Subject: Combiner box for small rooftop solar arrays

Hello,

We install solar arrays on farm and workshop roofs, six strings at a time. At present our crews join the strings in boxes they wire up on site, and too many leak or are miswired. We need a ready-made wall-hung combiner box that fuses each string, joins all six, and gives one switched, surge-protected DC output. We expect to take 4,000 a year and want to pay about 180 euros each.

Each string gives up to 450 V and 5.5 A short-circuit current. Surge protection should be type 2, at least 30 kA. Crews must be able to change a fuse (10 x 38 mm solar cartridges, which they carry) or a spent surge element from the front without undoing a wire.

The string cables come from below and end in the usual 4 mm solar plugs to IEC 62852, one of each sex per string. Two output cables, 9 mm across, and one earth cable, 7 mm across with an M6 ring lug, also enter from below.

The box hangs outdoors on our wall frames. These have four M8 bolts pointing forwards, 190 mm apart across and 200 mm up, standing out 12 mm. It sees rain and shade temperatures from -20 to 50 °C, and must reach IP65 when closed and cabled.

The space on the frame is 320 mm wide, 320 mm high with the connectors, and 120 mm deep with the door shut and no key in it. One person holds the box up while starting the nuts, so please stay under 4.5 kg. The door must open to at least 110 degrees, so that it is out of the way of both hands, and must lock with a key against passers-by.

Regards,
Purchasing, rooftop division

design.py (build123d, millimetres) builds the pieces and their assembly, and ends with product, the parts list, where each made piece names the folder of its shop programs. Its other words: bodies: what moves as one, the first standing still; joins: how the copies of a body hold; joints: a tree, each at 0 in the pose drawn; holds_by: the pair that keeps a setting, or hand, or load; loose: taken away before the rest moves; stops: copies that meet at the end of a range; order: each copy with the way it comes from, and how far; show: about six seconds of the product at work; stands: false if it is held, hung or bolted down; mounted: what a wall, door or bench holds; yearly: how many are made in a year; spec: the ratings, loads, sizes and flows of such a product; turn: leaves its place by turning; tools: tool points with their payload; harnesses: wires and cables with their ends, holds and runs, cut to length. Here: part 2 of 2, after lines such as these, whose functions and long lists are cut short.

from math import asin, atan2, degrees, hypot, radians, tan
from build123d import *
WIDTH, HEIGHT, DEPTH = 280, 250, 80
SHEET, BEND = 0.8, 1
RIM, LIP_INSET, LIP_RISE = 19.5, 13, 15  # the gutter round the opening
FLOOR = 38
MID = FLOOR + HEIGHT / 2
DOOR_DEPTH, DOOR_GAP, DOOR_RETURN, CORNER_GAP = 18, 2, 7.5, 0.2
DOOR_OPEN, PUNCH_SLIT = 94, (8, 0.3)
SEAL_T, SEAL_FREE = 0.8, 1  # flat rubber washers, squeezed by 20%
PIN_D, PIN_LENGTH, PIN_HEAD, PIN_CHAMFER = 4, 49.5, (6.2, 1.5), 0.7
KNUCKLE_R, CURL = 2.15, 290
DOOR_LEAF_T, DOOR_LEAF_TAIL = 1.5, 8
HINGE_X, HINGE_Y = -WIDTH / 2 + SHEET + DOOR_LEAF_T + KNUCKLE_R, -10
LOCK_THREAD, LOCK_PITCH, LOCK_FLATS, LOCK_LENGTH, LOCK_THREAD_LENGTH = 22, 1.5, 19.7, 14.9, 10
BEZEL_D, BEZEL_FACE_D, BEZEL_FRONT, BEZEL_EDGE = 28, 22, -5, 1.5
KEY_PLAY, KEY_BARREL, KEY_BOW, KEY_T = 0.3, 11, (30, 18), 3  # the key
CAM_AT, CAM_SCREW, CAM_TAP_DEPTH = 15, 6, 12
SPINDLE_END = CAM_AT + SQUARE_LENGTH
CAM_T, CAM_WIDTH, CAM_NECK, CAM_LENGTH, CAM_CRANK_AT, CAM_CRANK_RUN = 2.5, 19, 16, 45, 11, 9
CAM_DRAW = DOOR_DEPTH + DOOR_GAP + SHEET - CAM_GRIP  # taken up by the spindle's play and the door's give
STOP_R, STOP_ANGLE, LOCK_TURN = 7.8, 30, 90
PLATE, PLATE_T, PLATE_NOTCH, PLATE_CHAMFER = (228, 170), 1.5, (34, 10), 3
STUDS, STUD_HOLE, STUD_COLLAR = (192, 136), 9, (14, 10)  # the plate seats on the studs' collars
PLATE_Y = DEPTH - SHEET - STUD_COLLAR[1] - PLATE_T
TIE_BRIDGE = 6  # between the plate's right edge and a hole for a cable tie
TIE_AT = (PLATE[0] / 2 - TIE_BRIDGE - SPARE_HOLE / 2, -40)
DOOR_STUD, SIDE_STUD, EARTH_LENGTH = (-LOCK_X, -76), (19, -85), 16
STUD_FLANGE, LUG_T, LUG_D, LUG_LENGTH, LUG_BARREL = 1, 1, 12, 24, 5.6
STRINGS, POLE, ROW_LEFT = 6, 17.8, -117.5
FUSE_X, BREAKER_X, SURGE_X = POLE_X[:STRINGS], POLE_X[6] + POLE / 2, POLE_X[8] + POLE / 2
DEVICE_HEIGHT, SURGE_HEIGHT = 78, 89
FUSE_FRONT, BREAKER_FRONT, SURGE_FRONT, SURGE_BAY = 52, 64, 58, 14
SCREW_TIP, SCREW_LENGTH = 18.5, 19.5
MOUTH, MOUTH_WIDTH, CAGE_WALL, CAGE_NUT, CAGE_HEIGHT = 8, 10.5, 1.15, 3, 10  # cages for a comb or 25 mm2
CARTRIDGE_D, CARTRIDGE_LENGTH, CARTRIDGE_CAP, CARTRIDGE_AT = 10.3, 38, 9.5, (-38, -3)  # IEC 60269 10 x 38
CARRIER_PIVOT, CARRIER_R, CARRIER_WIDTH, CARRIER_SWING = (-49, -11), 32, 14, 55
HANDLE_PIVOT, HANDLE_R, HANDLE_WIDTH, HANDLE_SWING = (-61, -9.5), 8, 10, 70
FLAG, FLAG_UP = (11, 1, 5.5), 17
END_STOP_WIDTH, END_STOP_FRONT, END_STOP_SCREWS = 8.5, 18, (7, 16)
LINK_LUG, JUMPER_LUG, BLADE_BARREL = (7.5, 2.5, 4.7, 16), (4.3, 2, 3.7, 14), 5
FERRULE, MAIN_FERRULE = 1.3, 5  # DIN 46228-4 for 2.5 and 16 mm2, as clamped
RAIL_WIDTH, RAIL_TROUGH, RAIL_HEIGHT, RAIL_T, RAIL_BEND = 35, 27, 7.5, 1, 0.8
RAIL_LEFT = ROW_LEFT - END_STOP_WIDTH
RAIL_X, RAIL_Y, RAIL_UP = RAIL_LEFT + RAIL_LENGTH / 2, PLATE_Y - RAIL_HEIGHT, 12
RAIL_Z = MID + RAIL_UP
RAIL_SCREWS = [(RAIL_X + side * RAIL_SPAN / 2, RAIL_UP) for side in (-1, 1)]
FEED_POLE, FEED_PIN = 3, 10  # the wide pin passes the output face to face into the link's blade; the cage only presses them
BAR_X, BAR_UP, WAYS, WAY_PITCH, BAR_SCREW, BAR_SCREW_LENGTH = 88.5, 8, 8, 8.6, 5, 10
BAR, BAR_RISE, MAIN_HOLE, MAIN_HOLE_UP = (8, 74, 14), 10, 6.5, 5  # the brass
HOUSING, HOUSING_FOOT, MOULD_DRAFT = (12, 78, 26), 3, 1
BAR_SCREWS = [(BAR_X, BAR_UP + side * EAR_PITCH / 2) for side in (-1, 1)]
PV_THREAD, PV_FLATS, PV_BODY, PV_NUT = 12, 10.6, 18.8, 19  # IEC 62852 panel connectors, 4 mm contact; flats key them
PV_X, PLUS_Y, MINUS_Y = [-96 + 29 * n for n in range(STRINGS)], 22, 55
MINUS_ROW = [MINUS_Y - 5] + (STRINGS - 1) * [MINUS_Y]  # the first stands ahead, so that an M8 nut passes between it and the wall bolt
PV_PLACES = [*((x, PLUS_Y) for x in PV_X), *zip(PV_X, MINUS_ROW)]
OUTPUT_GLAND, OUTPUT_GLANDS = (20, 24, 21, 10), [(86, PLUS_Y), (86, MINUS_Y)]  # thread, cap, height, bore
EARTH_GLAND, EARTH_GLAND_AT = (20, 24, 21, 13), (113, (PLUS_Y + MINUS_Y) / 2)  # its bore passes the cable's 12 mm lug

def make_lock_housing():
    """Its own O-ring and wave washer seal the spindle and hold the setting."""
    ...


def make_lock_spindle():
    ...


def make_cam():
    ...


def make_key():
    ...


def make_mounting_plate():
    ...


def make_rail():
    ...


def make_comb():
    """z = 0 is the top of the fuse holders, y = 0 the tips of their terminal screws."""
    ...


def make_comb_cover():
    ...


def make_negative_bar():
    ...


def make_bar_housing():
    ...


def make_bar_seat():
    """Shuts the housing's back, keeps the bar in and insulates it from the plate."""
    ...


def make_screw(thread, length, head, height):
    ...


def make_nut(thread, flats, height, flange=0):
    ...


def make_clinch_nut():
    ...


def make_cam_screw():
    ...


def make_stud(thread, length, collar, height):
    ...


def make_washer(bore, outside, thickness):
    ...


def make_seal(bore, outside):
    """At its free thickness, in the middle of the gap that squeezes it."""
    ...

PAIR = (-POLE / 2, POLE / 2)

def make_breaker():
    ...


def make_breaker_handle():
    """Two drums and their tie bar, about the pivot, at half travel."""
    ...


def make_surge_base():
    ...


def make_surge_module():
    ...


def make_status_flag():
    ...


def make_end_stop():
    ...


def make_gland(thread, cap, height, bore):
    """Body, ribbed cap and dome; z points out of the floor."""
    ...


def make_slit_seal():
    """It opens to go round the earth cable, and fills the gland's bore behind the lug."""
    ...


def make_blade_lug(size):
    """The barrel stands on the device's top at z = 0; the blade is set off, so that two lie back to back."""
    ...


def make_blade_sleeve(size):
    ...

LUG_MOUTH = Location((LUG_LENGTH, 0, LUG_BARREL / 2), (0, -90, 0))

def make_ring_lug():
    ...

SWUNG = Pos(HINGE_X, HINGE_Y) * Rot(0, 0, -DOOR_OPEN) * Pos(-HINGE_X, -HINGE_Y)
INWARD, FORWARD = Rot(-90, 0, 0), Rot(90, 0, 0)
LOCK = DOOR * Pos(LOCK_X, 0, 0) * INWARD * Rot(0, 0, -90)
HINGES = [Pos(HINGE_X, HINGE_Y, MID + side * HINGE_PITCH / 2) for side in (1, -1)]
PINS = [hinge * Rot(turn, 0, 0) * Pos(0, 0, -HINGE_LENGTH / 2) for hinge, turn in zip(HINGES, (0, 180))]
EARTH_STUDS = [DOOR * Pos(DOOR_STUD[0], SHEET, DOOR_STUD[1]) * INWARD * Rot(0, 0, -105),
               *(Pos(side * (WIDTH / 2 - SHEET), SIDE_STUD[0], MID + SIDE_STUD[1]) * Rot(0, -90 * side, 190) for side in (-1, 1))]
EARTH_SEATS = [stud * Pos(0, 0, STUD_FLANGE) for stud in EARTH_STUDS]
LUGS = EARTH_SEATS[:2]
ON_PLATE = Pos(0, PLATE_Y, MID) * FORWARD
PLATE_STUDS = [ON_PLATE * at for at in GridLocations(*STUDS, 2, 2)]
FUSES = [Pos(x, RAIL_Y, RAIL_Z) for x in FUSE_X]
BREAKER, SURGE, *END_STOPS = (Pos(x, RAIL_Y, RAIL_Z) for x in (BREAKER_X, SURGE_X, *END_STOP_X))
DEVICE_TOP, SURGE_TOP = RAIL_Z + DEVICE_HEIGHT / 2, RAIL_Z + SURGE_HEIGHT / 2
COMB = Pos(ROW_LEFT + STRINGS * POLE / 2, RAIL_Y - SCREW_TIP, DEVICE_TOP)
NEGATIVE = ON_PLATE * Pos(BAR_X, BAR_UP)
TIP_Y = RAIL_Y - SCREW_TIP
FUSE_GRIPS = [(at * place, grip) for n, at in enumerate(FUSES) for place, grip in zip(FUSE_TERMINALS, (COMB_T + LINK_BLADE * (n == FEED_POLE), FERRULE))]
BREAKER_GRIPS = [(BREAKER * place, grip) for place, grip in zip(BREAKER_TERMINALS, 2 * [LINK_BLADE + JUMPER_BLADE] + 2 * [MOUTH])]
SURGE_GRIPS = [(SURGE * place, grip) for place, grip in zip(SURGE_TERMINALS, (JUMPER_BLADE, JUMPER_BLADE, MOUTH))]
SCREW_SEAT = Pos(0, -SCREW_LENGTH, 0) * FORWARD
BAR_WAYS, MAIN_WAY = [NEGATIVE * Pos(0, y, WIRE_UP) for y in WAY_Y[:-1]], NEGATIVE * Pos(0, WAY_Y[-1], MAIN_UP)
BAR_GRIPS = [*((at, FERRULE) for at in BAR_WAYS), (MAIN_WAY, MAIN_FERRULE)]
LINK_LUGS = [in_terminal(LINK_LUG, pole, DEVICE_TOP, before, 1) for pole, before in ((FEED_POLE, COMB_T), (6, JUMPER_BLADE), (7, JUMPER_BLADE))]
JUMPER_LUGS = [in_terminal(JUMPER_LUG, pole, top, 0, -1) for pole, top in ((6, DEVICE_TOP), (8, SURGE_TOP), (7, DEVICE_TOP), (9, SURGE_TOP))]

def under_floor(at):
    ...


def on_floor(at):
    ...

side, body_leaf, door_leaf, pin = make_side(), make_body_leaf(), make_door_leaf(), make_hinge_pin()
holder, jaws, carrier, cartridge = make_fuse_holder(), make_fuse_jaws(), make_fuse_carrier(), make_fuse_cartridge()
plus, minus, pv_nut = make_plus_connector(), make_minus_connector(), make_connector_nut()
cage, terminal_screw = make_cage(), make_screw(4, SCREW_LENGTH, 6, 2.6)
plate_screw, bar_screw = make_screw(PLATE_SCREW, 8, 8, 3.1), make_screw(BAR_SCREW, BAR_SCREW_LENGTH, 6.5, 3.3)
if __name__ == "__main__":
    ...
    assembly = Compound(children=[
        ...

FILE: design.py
        *[SWUNG * at * door_leaf for at in HINGES],  # Door leaf
        *[at * pin for at in PINS],  # Hinge pin
        LOCK * make_lock_housing(),  # Lock housing-1
        LOCK * Pos(0, 0, -SEAL_T) * make_seal(LOCK_THREAD, BEZEL_D),  # Lock seal-1
        LOCK * Pos(0, 0, SHEET) * make_nut(LOCK_THREAD, 27, 3),  # Lock nut-1
        LOCK * make_lock_spindle(),  # Lock spindle-1
        LOCK * Pos(0, 0, CAM_AT) * make_cam(),  # Cam-1
        LOCK * Pos(0, 0, CAM_AT + CAM_T) * make_cam_screw(),  # Cam screw-1
        LOCK * make_key(),  # Key-1
        *[at * make_stud(6, EARTH_LENGTH, LUG_D + 2, STUD_FLANGE) for at in EARTH_STUDS],  # Earth stud
        *[at * make_ring_lug() for at in LUGS],  # Ring lug
        *[at * LUG_MOUTH * make_washer(LUG_BARREL, LUG_BARREL + 1.4, LUG_LENGTH / 2) for at in LUGS],  # Ring sleeve
        *[at * Pos(0, 0, lug) * make_nut(6, 10, 6, 14.2) for at, lug in zip(EARTH_SEATS, (LUG_T, LUG_T, 0))],  # Earth nut
        *[at * Pos(0, 0, PLATE_Y + SHEET - DEPTH) * make_stud(8, 25, *STUD_COLLAR) for at in PLATE_STUDS],  # Plate stud
        *[at * make_nut(8, 13, 8, 17.9) for at in PLATE_STUDS],  # Plate nut
        ON_PLATE * make_mounting_plate(),  # Mounting plate-1
        *[ON_PLATE * Location((*at, -PLATE_T), (180, 0, 0)) * make_clinch_nut() for at in RAIL_SCREWS + BAR_SCREWS],  # Clinch nut
        Pos(RAIL_X, RAIL_Y, RAIL_Z) * make_rail(),  # Rail-1
        *[ON_PLATE * Pos(*at, RAIL_T) * plate_screw for at in RAIL_SCREWS],  # Plate screw
        *[ON_PLATE * Pos(*at, HOUSING_FOOT) * plate_screw for at in BAR_SCREWS],  # Plate screw
        *[at * holder for at in FUSES],  # Fuse holder
        *[at * jaws for at in FUSES],  # Fuse jaws
        *[at * Pos(0, grip, 0) * cage for at, grip in FUSE_GRIPS],  # Fuse terminal
        *[at * SCREW_SEAT * terminal_screw for at, _ in FUSE_GRIPS],  # Fuse screw
        *[at * carrier for at in FUSES],  # Fuse carrier
        *[at * Pos(0, *CARTRIDGE_AT) * cartridge for at in FUSES],  # Fuse cartridge
        BREAKER * make_breaker(),  # Breaker-1
        BREAKER * Location((0, *HANDLE_PIVOT), (HANDLE_SWING / 2, 0, 0)) * make_breaker_handle(),  # Breaker handle-1
        *[at * Pos(0, grip, 0) * cage for at, grip in BREAKER_GRIPS],  # Breaker terminal
        *[at * SCREW_SEAT * terminal_screw for at, _ in BREAKER_GRIPS],  # Breaker screw
        SURGE * make_surge_base(),  # Surge base-1
        *[SURGE * Pos(x, 0, 0) * make_surge_module() for x in PAIR],  # Surge module
        *[SURGE * Pos(x, 1.5 * FLAG[1] - SURGE_FRONT, FLAG_UP) * make_status_flag() for x in PAIR],  # Status flag
        *[at * Pos(0, grip, 0) * cage for at, grip in SURGE_GRIPS],  # Surge terminal
        *[at * SCREW_SEAT * terminal_screw for at, _ in SURGE_GRIPS],  # Surge screw
        *[at * make_end_stop() for at in END_STOPS],  # End stop
        *[at * Pos(0, 4 - END_STOP_FRONT, z) * FORWARD * make_screw(3, 10, 5, 2) for at in END_STOPS for z in END_STOP_SCREWS],  # End stop screw
        COMB * make_comb(),  # Comb-1
        COMB * make_comb_cover(),  # Comb cover-1
        *[at * make_blade_lug(LINK_LUG) for at in LINK_LUGS],  # Link lug
        *[at * make_blade_sleeve(LINK_LUG) for at in LINK_LUGS],  # Link sleeve
        *[at * make_blade_lug(JUMPER_LUG) for at in JUMPER_LUGS],  # Blade lug
        *[at * make_blade_sleeve(JUMPER_LUG) for at in JUMPER_LUGS],  # Blade sleeve
        NEGATIVE * make_bar_housing(),  # Bar housing-1
        NEGATIVE * Rot(0, 0, 90) * make_bar_seat(),  # Bar seat-1
        NEGATIVE * Pos(0, 0, BAR_RISE) * make_negative_bar(),  # Negative bar-1
        *[at * Pos(0, 0, BAR_SCREW_LENGTH + grip / 2) * bar_screw for at, grip in BAR_GRIPS],  # Bar screw
        *[under_floor(at) * plus for at in PV_PLACES[:STRINGS]],  # Plus connector
        *[under_floor(at) * minus for at in PV_PLACES[STRINGS:]],  # Minus connector
        *[under_floor(at) * make_seal(PV_THREAD, 18) for at in PV_PLACES],  # Connector seal
        *[on_floor(at) * pv_nut for at in PV_PLACES],  # Connector nut
        *[under_floor(at) * make_gland(*OUTPUT_GLAND) for at in OUTPUT_GLANDS],  # Output gland
        *[under_floor(at) * make_seal(*OUTPUT_GLAND[:2]) for at in OUTPUT_GLANDS],  # Output gland seal
        *[on_floor(at) * make_nut(OUTPUT_GLAND[0], 26, 6) for at in OUTPUT_GLANDS],  # Output gland locknut
        under_floor(EARTH_GLAND_AT) * make_gland(*EARTH_GLAND),  # Earth gland-1
        under_floor(EARTH_GLAND_AT) * make_slit_seal(),  # Earth slit seal-1
        under_floor(EARTH_GLAND_AT) * make_seal(*EARTH_GLAND[:2]),  # Earth gland seal-1
        on_floor(EARTH_GLAND_AT) * make_nut(EARTH_GLAND[0], 26, 6),  # Earth gland locknut-1
    ])


# ---------------------------------------------------------------- wiring

LOOP_RIGHT, LOOP_WIDTH, LOOP_FOOT, LOOP_TOP = (-55, -23, -6, 12, 38, 62), 32, FLOOR + 33, FLOOR + 71  # the red leads' slack loops
ARCHES = [(15, 55, 76), (30, 47, 63), (25, 51, 51), (70, 43, 45), (65, 57, 38), (75, 47, 34)]  # the blue leads' arches: end, lane, height
DIPS = [(40.5, 27), (36.5, 31), (36.5, 27), (36.5, 35), (40.5, 31), (40.5, 35)]  # where they pass between the output glands: lane, height
LINK_Z, JUMPER_Z, STRAIGHT = DEVICE_TOP + 32, DEVICE_TOP + 30, 20
TIE = {"tie": "Mounting plate-1", "at": [(PLATE[0] - TIE_BRIDGE) / 2, PLATE_Y - 6, MID + TIE_AT[1]], "along": [0, 0, 1]}
GATHER = {"at": [*TIE["at"][:2], TIE["at"][2] - STRAIGHT], "along": [0, 0, 1]}  # where the blue leads meet below the tie
STRING_AMPS, OUTPUT_AMPS = 10, 63
STRING_WIRE, LINK_WIRE, JUMPER_WIRE = "2.5 mm2 PVC 105 C 600 V", "16 mm2 XLPE 125 C 600 V", "6 mm2 PVC 105 C 600 V"


def way(place, direction=(0, 0, 1)):
    return list((place * Pos(direction)).position - place.position)


def run(start, length, points, end, dressed=True):
    return {"via": [start, length, *map(list, points), end], "dressed": dressed}


def lead(name, after, start, end, points, net, wire, amps, length, dressed=True):
    return {"name": name, "after": after, "ends": {"a": start, "b": end}, "wires": [[net, "a.1", "b.1", wire, amps]],
            "runs": [run("a", length, points, "b", dressed)]}


def faired(start, corners, end):
    """A smooth way from end to end, with the corners cut off twice."""
    points = [Vector(start["at"]) + 5 * Vector(start["out"]), *map(Vector, corners), Vector(end["at"]) + 5 * Vector(end["out"])]
    for _ in range(2):
        points = [points[0], *(a + (b - a) * part for a, b in zip(points, points[1:]) for part in (0.25, 0.75)), points[-1]]
    return [point for point in points if all((point - Vector(tip["at"])).length > STRAIGHT for tip in (start, end))]


def connector_end(name, x, y):
    return {"on": name, "by": "ferrule", "at": [x, y, FLOOR + PV_NUT - 6], "out": [0, 0, 1], "after": "Plate nut-1"}


def bar_end(place):
    return {"on": "Negative bar-1", "by": "ferrule", "at": list((place * Pos(BAR[0] / 2, 0, 0)).position), "out": [1, 0, 0]}


def blade_ends(name, places, terminals):
    return [{"on": terminal, "drawn": f"{name}-{n}", "by": "ferrule", "at": list((at * Pos(0, 0, BLADE_BARREL)).position), "out": [0, 0, 1]}
            for n, (at, terminal) in enumerate(zip(places, terminals), 1)]


def ring_end(n):
    return {"on": f"Earth stud-{n}", "drawn": f"Ring lug-{n}", "by": "ring M6",
            "at": list((LUGS[n - 1] * LUG_MOUTH * Pos(0, 0, 7)).position), "out": way(LUGS[n - 1], (1, 0, 0))}


def plus_lead(n, length):
    """Down from the fuse holder, once round, and into the front connector."""
    fuse = {"on": f"Fuse terminal-{2 * n + 2}", "by": "ferrule", "at": [FUSE_X[n], TIP_Y + FERRULE / 2, RAIL_Z - DEVICE_HEIGHT / 2 + 1], "out": [0, 0, -1]}
    plug = connector_end(f"Plus connector-{n + 1}", PV_X[n], PLUS_Y)
    x, y, _ = fuse["at"]
    right, left = LOOP_RIGHT[n], LOOP_RIGHT[n] - LOOP_WIDTH
    corners = [(x, y, LOOP_TOP + 10), ((x + 2 * left) / 3 - 4, 19, LOOP_FOOT), (right, 6, LOOP_FOOT), (right, 7, LOOP_TOP),
               (left, 15, LOOP_TOP), (left, 28, LOOP_FOOT + 13), (PV_X[n], PLUS_Y, LOOP_FOOT - 3)]
    return lead(f"String {n + 1} plus", "@comb", fuse, plug, faired(fuse, corners, plug), f"PV{n + 1}+", f"{STRING_WIRE} red", STRING_AMPS, length)


def minus_leads(to_tie, to_bar):
    """In arches to the right, between the glands, up through a tie on the plate and into the bar."""
    ends, runs, wires = {}, [run("gather", STRAIGHT, [], "tie", dressed=False)], []
    tie_x, tie_y, _ = TIE["at"]
    for n, ((x, y, height), (lane, dip)) in enumerate(zip(ARCHES, DIPS)):
        plug, bar = f"plug{n + 1}", f"bar{n + 1}"
        ends[plug], ends[bar] = connector_end(f"Minus connector-{n + 1}", PV_X[n], MINUS_ROW[n]), bar_end(BAR_WAYS[n])
        corners = [(PV_X[n], MINUS_ROW[n], FLOOR + PV_NUT + height / 5), (PV_X[n] + height / 2, y, FLOOR + height), (x, (y + lane) / 2, FLOOR + height),
                   (OUTPUT_GLANDS[0][0] + 8, lane, FLOOR + dip), (tie_x, tie_y, FLOOR + dip)]
        _, way_y, way_z = ends[bar]["at"]
        runs += [run(plug, to_tie[n], faired(ends[plug], corners, {**GATHER, "out": [0, 0, -1]}), "gather"),
                 run("tie", to_bar[n], [(tie_x + 2 * n, way_y + 2, way_z - 10)] if n else [], bar)]
        wires.append(["DC-", f"{plug}.1", f"{bar}.1", f"{STRING_WIRE} blue", STRING_AMPS])
    return {"name": "Strings minus", "after": "@comb", "ends": ends, "holds": {"gather": GATHER, "tie": TIE}, "runs": runs, "wires": wires}


def link(name, start, end, top, bow, net, wire, amps, length):
    """An arch between two blade lugs, bowed back or forward to pass its neighbour."""
    (left, y, _), (right, _, _) = start["at"], end["at"]
    return lead(name, "@comb", start, end, [(x, y + bow, top) for x in (0.7 * left + 0.3 * right, 0.3 * left + 0.7 * right)], net, wire, amps, length)


def minus_link(start, length):
    """Over the surge protector and round into the bar's top way."""
    end, (x, y, _) = bar_end(MAIN_WAY), start["at"]
    points = [(x + 19, y + 2, LINK_Z - 1), (BAR_X + 14, y, LINK_Z - 3), (BAR_X + 35, y + 2, (LINK_Z + end["at"][2]) / 2)]
    return lead("Minus link", "@comb", start, end, points, "DC-", f"{LINK_WIRE} blue", OUTPUT_AMPS, length)


LINK_ENDS = blade_ends("Link lug", LINK_LUGS, [f"Fuse terminal-{2 * FEED_POLE + 1}", "Breaker terminal-1", "Breaker terminal-2"])
JUMPER_ENDS = blade_ends("Blade lug", JUMPER_LUGS, ["Breaker terminal-1", "Surge terminal-1", "Breaker terminal-2", "Surge terminal-2"])
# Lugs and ferrules are crimped on the bench. The installer leads the output to the breaker's lower terminals,
# and earth to the right wall's stud and from there to the surge protector
HARNESSES = [
    minus_leads((288, 246, 212, 173, 140, 105), (29, 39, 48, 58, 68, 78)),
    *[plus_lead(n, length) for n, length in enumerate((219, 227, 224, 227, 233, 239))],
    minus_link(LINK_ENDS[2], 163),
    link("Plus link", *LINK_ENDS[:2], LINK_Z, 0, "DC+", f"{LINK_WIRE} red", OUTPUT_AMPS, 86),
    # The jumpers carry surges only
    link("Plus jumper", *JUMPER_ENDS[:2], JUMPER_Z, -2.7, "DC+", f"{JUMPER_WIRE} red", 0, 64),
    link("Minus jumper", *JUMPER_ENDS[2:], JUMPER_Z, 2.7, "DC-", f"{JUMPER_WIRE} blue", 0, 64),
    lead("Earth strap", "Ring lug-1", ring_end(1), ring_end(2), [(-131, -33, MID - 22), (-115, -12, MID + 2), (-118, 4, MID + 4), (-131, 12, MID - 15)],
         "PE", "4 mm2 flex clear", 0, 178, dressed=False),
]


# ---------------------------------------------------------------- product

def copies(name, count, first=1):
    return [f"{name}-{n}" for n in range(first, first + count)]


def made(name, material, finish, **more):
    return {name: {"folder": name.lower().replace(" ", "_"), "material": material, "finish": finish, **more}}


def bought(name, sold_as, material, finish, grams, **more):
    return {name: {"bought": sold_as, "material": material, "finish": finish, "grams": grams, **more}}


def thread(male, diameter, pitch, start, end, axis=(0, 0, 1)):
    return [{"male": male, "d": diameter, "pitch": pitch, "from": [start * a for a in axis], "to": [end * a for a in axis]}]


def terminals(name, unit):
    return {**bought(f"{name} terminal", unit, "steel DC01", "zinc steel", 4, threads=thread(False, 4, 0.7, -MOUTH, -MOUTH - CAGE_NUT, (0, 1, 0))),
            **bought(f"{name} screw", unit, "steel, class 4.8", "zinc steel", 2, threads=thread(True, 4, 0.7, 0, -SCREW_LENGTH))}


def put(names, direction, travel):
    return {"put": names, "from": direction, "travel": travel}


GREY = "#d5d7d6 paint"  # RAL 7035 powder
HOLDER = "DIN fuse holder 10 x 38, 15 A 500 V DC"
MCB = "DC circuit breaker 2-pole C63 500 V"
SPD = "PV surge protector type 2, 2-pole, 40 kA 500 V DC"
CLAMP = "screwed end clamp for 35 mm rail"
RING = "insulated crimp ring terminal M6, 4-6 mm2"
BLADE = "nylon-insulated crimp terminal, flat pin 4.3 x 2, 6-10 mm2"
LINK = "crimp blade lug for breakers, 16 mm2, blade 7.5 x 2.5, with sleeve for 125 C"
QUARTER_TURN = "quarter-turn cabinet lock M22, IP65, two-wing insert, cam 45, grip 20.5, with key"
GLAND_20, GLAND_SLIT = "nylon cable gland M20 x 1.5, ribbed cap, IP68", "nylon cable gland M20 x 1.5, ribbed cap, bore 13, slit seal for 7 mm cable, IP66"
WARNING = "self-adhesive polycarbonate label 110 x 60, printed: DANGER - Never open a fuse holder under load. First switch off the breaker, then unplug the strings."
FRONT, BACK, LEFT, RIGHT, ABOVE, BELOW = [0, -1, 0], [0, 1, 0], [-1, 0, 0], [1, 0, 0], [0, 0, 1], [0, 0, -1]
INSIDE, OUTSIDE = way(LOCK), way(LOCK, (0, 0, -1))
NUMBERS = range(1, STRINGS + 1)
PIVOTS = [list((at * Pos(0, *CARRIER_PIVOT)).position) for at in FUSES]

# The door opens until its edge lies on the body leaves
DOOR_EDGE = (KNUCKLE_R + DOOR_LEAF_T, -DOOR_GAP - HINGE_Y)
DOOR_BACK = round(DOOR_OPEN - 90 - degrees(atan2(*DOOR_EDGE) + asin(KNUCKLE_R / hypot(*DOOR_EDGE))), 1)
DOOR_SHUT = round(DOOR_OPEN + degrees(CAM_DRAW / (WIDTH / 2 - RIM - HINGE_X)), 2)

product = {
    "name": "Six-string PV combiner box",
    "yearly": 4000,
    "pieces": {
        **made("Shell", "steel DC01", GREY),
        **made("Side", "steel DC01", GREY),
        **made("Door", "steel DC01", GREY),
        **made("Gasket", "foam", "black foam"),  # soft skinned polyurethane
        **made("Body leaf", "steel DC01", GREY),
        **made("Door leaf", "steel DC01", GREY),
        **made("Hinge pin", "cold-heading steel C10C", "zinc steel", set=True),
        **made("Mounting plate", "steel DC01", GREY),
        **made("Comb", "copper ETP", "tin"),
        **made("Comb cover", "PC V0", "white plastic", flexible=True),
        **made("Negative bar", "brass C360", "tin"),
        **made("Bar housing", "PA6 V0", "#1f4f80 plastic"),
        **made("Bar seat", "PA6 V0", "#1f4f80 plastic"),
        "Clinch nut": {"bought": "CLINCH M4"},
        "Plate screw": {"bought": "ISO7045 M4x8"},
        **bought("Rail", "DIN rail EN 60715 35 x 7.5, slotted, zinc plated, cut to 200", "steel DC01", "zinc steel", 66),
        **bought("Lock housing", QUARTER_TURN, "zinc die-cast", "chrome", 28, threads=thread(True, LOCK_THREAD, LOCK_PITCH, 0, LOCK_THREAD_LENGTH)),
        **bought("Lock spindle", QUARTER_TURN, "zinc die-cast", "chrome", 15, threads=thread(False, CAM_SCREW, 1, SPINDLE_END, SPINDLE_END - CAM_TAP_DEPTH)),
        **bought("Lock seal", QUARTER_TURN, "rubber EPDM", "black rubber", 0.3),
        **bought("Lock nut", QUARTER_TURN, "zinc die-cast", "chrome", 5, threads=thread(False, LOCK_THREAD, LOCK_PITCH, 0, 3)),
        **bought("Cam", QUARTER_TURN, "mild steel S235", "zinc steel", 17),
        **bought("Cam screw", QUARTER_TURN, "steel, class 8.8", "zinc steel", 7, threads=thread(True, CAM_SCREW, 1, 0, -10)),
        **bought("Key", QUARTER_TURN, "zinc die-cast", "chrome", 18),
        **bought("Warning label", WARNING, "PC", "yellow plastic", 2.4),
        **bought("Earth stud", "earthing weld stud M6 x 16 with contact flange 14, steel 4.8, plated", "mild steel S235", "zinc steel", 4, threads=thread(True, 6, 1, STUD_FLANGE, EARTH_LENGTH)),
        **bought("Plate stud", "weld stud M8 x 25 with spacing collar 14 x 10, steel 4.8, plated", "mild steel S235", "zinc steel", 17, threads=thread(True, 8, 1.25, STUD_COLLAR[1], 25)),
        **bought("Earth nut", "serrated flange nut M6, class 8, zinc plated, DIN 6923", "steel, class 8", "zinc steel", 3.8, threads=thread(False, 6, 1, 0, 6)),
        **bought("Plate nut", "serrated flange nut M8, class 8, zinc plated, DIN 6923", "steel, class 8", "zinc steel", 7.9, threads=thread(False, 8, 1.25, 0, 8)),
        **bought("Bar screw", "terminal screw M5 x 10, head 6.5, yellow zinc", "steel, class 4.8", "brass", 2, threads=thread(True, BAR_SCREW, 0.8, 0, -BAR_SCREW_LENGTH)),
        **bought("Ring lug", RING, "copper, tinned", "tin", 1.9),
        **bought("Ring sleeve", RING, "PVC", "yellow plastic", 0.2),
        **bought("Blade lug", BLADE, "copper, tinned", "tin", 2.6),
        **bought("Blade sleeve", BLADE, "PA6", "#b81c2c plastic", 0.3),
        **bought("Link lug", LINK, "copper, tinned", "tin", 4.5),
        **bought("Link sleeve", LINK, "cross-linked polyolefin", "#b81c2c plastic", 0.4),
        **bought("Fuse holder", HOLDER, "PA6 V0", "#c9c9c4 plastic", 28),
        **bought("Fuse jaws", HOLDER, "phosphor bronze", "tin", 5),
        **bought("Fuse carrier", HOLDER, "PA6 V0", "#c9c9c4 plastic", 6),
        **bought("Fuse cartridge", "gPV fuse 10x38, 10 A 1000 V DC", "porcelain", "white", 8),
        **bought("Breaker", MCB, "PA6-GF30 V0", "#ebeae6 plastic", 180),
        **bought("Breaker handle", MCB, "PA6 V0", "#2b2f72 plastic", 5),
        **bought("Surge base", SPD, "PA6 V0", "#dc2a26 plastic", 85),
        **bought("Surge module", SPD, "PA6 V0", "#dc2a26 plastic", 50),
        **bought("Status flag", SPD, "PC", "#b4d8c0 plastic", 0.1),
        **terminals("Fuse", HOLDER), **terminals("Breaker", MCB), **terminals("Surge", SPD),
        **bought("End stop", CLAMP, "PA6 V0", "#8e9092 plastic", 7),
        **bought("End stop screw", CLAMP, "steel, class 4.8", "zinc steel", 1),
        **bought("Plus connector", "MC4 PV panel connector, male, M12, 30 A 1000 V", "PC V0", "black plastic", 9, threads=thread(True, PV_THREAD, 1.5, SEAL_T, -16)),
        **bought("Minus connector", "MC4 PV panel connector, female, M12, 30 A 1000 V", "PC V0", "black plastic", 8, threads=thread(True, PV_THREAD, 1.5, SEAL_T, -16)),
        **bought("Connector seal", "flat sealing washer 12 x 18, EPDM", "rubber EPDM", "black rubber", 0.2),
        **bought("Connector nut", "cap nut M12 x 1.5, plastic", "PC V0", "black plastic", 3, threads=thread(False, PV_THREAD, 1.5, 0, PV_NUT - 2)),
        **bought("Output gland", GLAND_20, "PA6", "white plastic", 10, threads=thread(True, 20, 1.5, SEAL_T, -8)),
        **bought("Output gland seal", GLAND_20, "rubber EPDM", "white rubber", 0.2),
        **bought("Output gland locknut", GLAND_20, "PA6", "white plastic", 2, threads=thread(False, 20, 1.5, 0, 6)),
        **bought("Earth gland", GLAND_SLIT, "PA6", "white plastic", 8, threads=thread(True, 20, 1.5, SEAL_T, -8)),
        **bought("Earth slit seal", GLAND_SLIT, "rubber EPDM", "black rubber", 1.2),
        **bought("Earth gland seal", GLAND_SLIT, "rubber EPDM", "white rubber", 0.2),
        **bought("Earth gland locknut", GLAND_SLIT, "PA6", "white plastic", 2, threads=thread(False, 20, 1.5, 0, 6)),
    },
    "bodies": {
        "case": [],
        "door": ["Door-1", "Gasket-1", "Warning label-1", *copies("Door leaf", 2), "Lock housing-1", "Lock seal-1", "Lock nut-1",
                 "Earth stud-1", "Ring lug-1", "Ring sleeve-1", "Earth nut-1"],
        "spindle": ["Lock spindle-1", "Cam-1", "Cam screw-1"],
        "key": ["Key-1"],
        "handle": ["Breaker handle-1"],
        **{f"carrier {n}": [f"Fuse carrier-{n}", f"Fuse cartridge-{n}"] for n in NUMBERS},
    },
    "joins": [
        # The corner reliefs of case, gutter and door are TIG-filled with wire and dressed flush before coating; no bead is drawn
        *[[name, "Shell-1", "weld"] for name in copies("Side", 2)],  # laser seams with filler wire, clamped in a jig
        *[[name, "Side-1", "weld"] for name in copies("Body leaf", 2)],
        *[[name, "Door-1", "weld"] for name in copies("Door leaf", 2)],
        *[[name, "Shell-1", "weld"] for name in copies("Plate stud", 4)],  # projection welds
        ["Earth stud-1", "Door-1", "weld"], ["Earth stud-2", "Side-1", "weld"], ["Earth stud-3", "Side-2", "weld"],
        *[[f"Hinge pin-{n}", f"Body leaf-{n}", "stake"] for n in (1, 2)],
        ["Gasket-1", "Door-1", "glue"],
        ["Warning label-1", "Door-1", "glue"],
        *[[name, "Mounting plate-1", "press"] for name in copies("Clinch nut", 4)],
        *[[name, "Rail-1", "snap"] for name in [*copies("Fuse holder", STRINGS), "Breaker-1", "Surge base-1"]],
        *[[name, "Rail-1", "clamp"] for name in copies("End stop", 2)],
        ["Bar seat-1", "Bar housing-1", "snap"],
        *[[f"Fuse cartridge-{n}", f"Fuse carrier-{n}", "rests"] for n in NUMBERS],  # when shut, the holder's sprung jaws grip it too
        ["Comb cover-1", "Comb-1", "press"],  # it slides on by hand and grips by its own spring
    ],
    "joints": [
        # No stay: open, the door swings freely and must not be forced past its stop; shut, the cam holds it
        {"name": "door", "type": "hinge", "on": "case", "moves": "door", "at": [HINGE_X, HINGE_Y, MID], "axis": ABOVE,
         "range": [DOOR_BACK, DOOR_SHUT], "holds_by": "hand"},
        {"name": "lock", "type": "hinge", "on": "door", "moves": "spindle", "at": list(LOCK.position), "axis": INSIDE,
         "range": [0, LOCK_TURN], "holds_by": ["Lock housing-1", "Lock spindle-1"]},
        {"name": "key", "type": "slide", "on": "spindle", "moves": "key", "at": list(LOCK.position), "axis": OUTSIDE,
         "range": [0, 2 * KEY_BARREL], "loose": True},
        {"name": "breaker", "type": "hinge", "on": "case", "moves": "handle", "at": list((BREAKER * Pos(0, *HANDLE_PIVOT)).position),
         "axis": LEFT, "range": [0, HANDLE_SWING], "holds_by": ["Breaker-1", "Breaker handle-1"]},
        *[{"name": f"fuse {n}", "type": "hinge", "on": "case", "moves": f"carrier {n}", "at": pivot,
           "axis": RIGHT, "range": [0, CARRIER_SWING], "holds_by": [f"Fuse holder-{n}", f"Fuse carrier-{n}"]} for n, pivot in zip(NUMBERS, PIVOTS)],
    ],
    "stops": [
        {"joint": "door", "at": DOOR_BACK, "between": ["Door-1", "Body leaf-1"]},
        {"joint": "door", "at": DOOR_SHUT, "between": ["Gasket-1", "Side-2"]},  # a soft stop on all four lips
        *[{"joint": "lock", "at": end, "between": ["Cam-1", "Lock housing-1"]} for end in (0, LOCK_TURN)],
    ],
    "harnesses": HARNESSES,
    "order": [
        {"put": ["Shell-1"]},
        put(copies("Plate stud", 4), FRONT, 100),
        {"group": "hinge side", "steps": [{"put": ["Side-1"]}, put(copies("Body leaf", 2), LEFT, 30), put(["Earth stud-2"], RIGHT, 30)]},
        put(["@hinge side"], LEFT, 40),
        {"group": "lock side", "steps": [{"put": ["Side-2"]}, put(["Earth stud-3"], LEFT, 30)]},
        put(["@lock side"], RIGHT, 40),
        {"group": "door", "steps": [
            {"put": ["Door-1"]},
            put([*copies("Door leaf", 2), "Earth stud-1"], INSIDE, 30),
            put(["Gasket-1"], INSIDE, 30),
            put(["Warning label-1"], INSIDE, 30),
            put(["Lock seal-1"], OUTSIDE, 10),
            put(["Lock housing-1", "Lock spindle-1"], OUTSIDE, 30),
            put(["Lock nut-1"], INSIDE, 30),
            put(["Cam-1"], INSIDE, 20),
            put(["Cam screw-1"], INSIDE, 20)]},
        put(["@door"], OUTSIDE, 60),
        {"put": ["Hinge pin-1"], "path": [[0, 0, -PIN_LENGTH - 0.3], [0, -40, 0]]},
        {"put": ["Hinge pin-2"], "path": [[0, 0, PIN_LENGTH + 0.3], [0, -40, 0]]},
        put(copies("Connector seal", 2 * STRINGS), BELOW, 10),
        put(copies("Minus connector", STRINGS), BELOW, 30),
        put(copies("Connector nut", STRINGS, STRINGS + 1), ABOVE, 25),
        put(copies("Plus connector", STRINGS), BELOW, 30),
        put(copies("Connector nut", STRINGS), ABOVE, 25),
        put([*copies("Output gland seal", 2), "Earth gland seal-1"], BELOW, 10),
        put([*copies("Output gland", 2), "Earth gland-1", "Earth slit seal-1"], BELOW, 20),
        {"put": [*copies("Output gland locknut", 2), "Earth gland locknut-1"], "path": [[0, 0, 30], [-20, 0, 0], [0, -100, 0]]},
        {"group": "negative", "steps": [
            {"put": ["Bar housing-1"]},
            put(["Negative bar-1"], BACK, 30),
            put(["Bar seat-1"], BACK, 20),
            put(copies("Bar screw", WAYS), FRONT, 25)]},
        {"group": "comb", "steps": [{"put": ["Comb-1"]}, put(["Comb cover-1"], LEFT, 110)]},
        # The carriers come hinged in their holders and are only swung out for loading
        *[{"group": f"carrier {n}", "steps": [{"put": [f"Fuse carrier-{n}"]}, put([f"Fuse cartridge-{n}"], ABOVE, 50)]} for n in NUMBERS],
        {"group": "plate", "steps": [
            {"put": ["Mounting plate-1"]},
            put(copies("Clinch nut", 4), BACK, 10),
            put(["Rail-1"], FRONT, 20),
            put(["@negative"], FRONT, 20),
            put(copies("Plate screw", 4), FRONT, 40),
            put(["End stop-1", *copies("End stop screw", 2)], LEFT, 220),
            # Each device is hooked over the rail's upper lip and tipped onto its catch
            put(["Surge base-1", *copies("Surge terminal", 3), *copies("Surge screw", 3)], FRONT, 20),
            *[put([f"Surge module-{n}", f"Status flag-{n}"], FRONT, 40) for n in (1, 2)],
            put(["Breaker-1", "Breaker handle-1", *copies("Breaker terminal", 4), *copies("Breaker screw", 4)], FRONT, 60),
            *[put([f"Fuse holder-{n}", f"Fuse jaws-{n}", *copies("Fuse terminal", 2, 2 * n - 1), *copies("Fuse screw", 2, 2 * n - 1)], FRONT, 70)
              for n in NUMBERS],
            put(["End stop-2", *copies("End stop screw", 2, 3)], LEFT, 20),
            *[put([f"Link lug-{n}", f"Link sleeve-{n}"], ABOVE, 50) for n in range(1, len(LINK_LUGS) + 1)],
            *[put([f"Blade lug-{n}", f"Blade sleeve-{n}"], ABOVE, 50) for n in range(1, len(JUMPER_LUGS) + 1)],
            put(["@comb"], ABOVE, 40)]},
        # The wired plate goes through the opening, then sideways until the rail's end lies behind the left flange
        {"put": ["@plate"], "path": [[0, -18, 0], [-(RAIL_LEFT + PLATE[0] / 2) / 2, 0, 0], [0, -80, 0]]},
        put(copies("Plate nut", 4), FRONT, 100),
        *[{**put([f"@carrier {n}"], [0, -1, 0.2], 50), "turn": {"at": pivot, "axis": RIGHT, "angle": CARRIER_SWING}} for n, pivot in zip(NUMBERS, PIVOTS)],
        put(["Ring lug-2", "Ring sleeve-2"], RIGHT, 20),
        put(["Ring lug-1", "Ring sleeve-1"], INSIDE, 20),
        put(["Earth nut-1"], INSIDE, 20),
        put(["Earth nut-2"], RIGHT, 20),
        put(["Earth nut-3"], LEFT, 20),
        put(["Key-1"], OUTSIDE, 20),
    ],
    "show": [
        {"move": {"fuse 3": CARRIER_SWING}, "seconds": 0.7}, {"move": {"fuse 3": 0}, "seconds": 0.7},
        {"move": {"breaker": HANDLE_SWING}, "seconds": 0.5},
        {"move": {"door": DOOR_SHUT}, "seconds": 1.4},
        {"move": {"lock": LOCK_TURN}, "seconds": 0.7}, {"move": {"key": 2 * KEY_BARREL}, "seconds": 0.5},
        {"move": {"key": 0}, "seconds": 0.5}, {"move": {"lock": 0}, "seconds": 0.7},
        {"move": {"door": 0}, "seconds": 1.4},
    ],
    "stands": False,
    "mounted": ["Shell-1"],
    "spec": {
        # IP65 once locked, bolted up, plugged and cabled; fault current and losses are estimates
        "volts": 500, "amps": 63, "hz": 0, "ka": 6, "watts_lost": 25, "ip": 65, "use": "outdoor", "celsius": [-25, 60], "grams": 3760,
        "mates": [["Rail-1", "DIN rail"], ["Fuse holder-1", "DIN foot"], ["Breaker-1", "DIN foot"], ["Surge base-1", "DIN foot"],
                  ["Comb-1", "comb"], ["Fuse cartridge-1", "fuse 10x38"], ["Plus connector-1", "PV male"], ["Minus connector-1", "PV female"],
                  ["Shell-1", "gland hole M20", [*OUTPUT_GLANDS[0], FLOOR], BELOW], ["Shell-1", "gland hole M20", [*EARTH_GLAND_AT, FLOOR], BELOW],
                  ["Earth stud-2", "stud M6"], ["Earth stud-3", "stud M6"]],
        "swap": {"pull": FRONT, "grip": "Fuse carrier-1", "release": "lock", "live": False, "tools": True},  # the tool is the door's key
    },
}
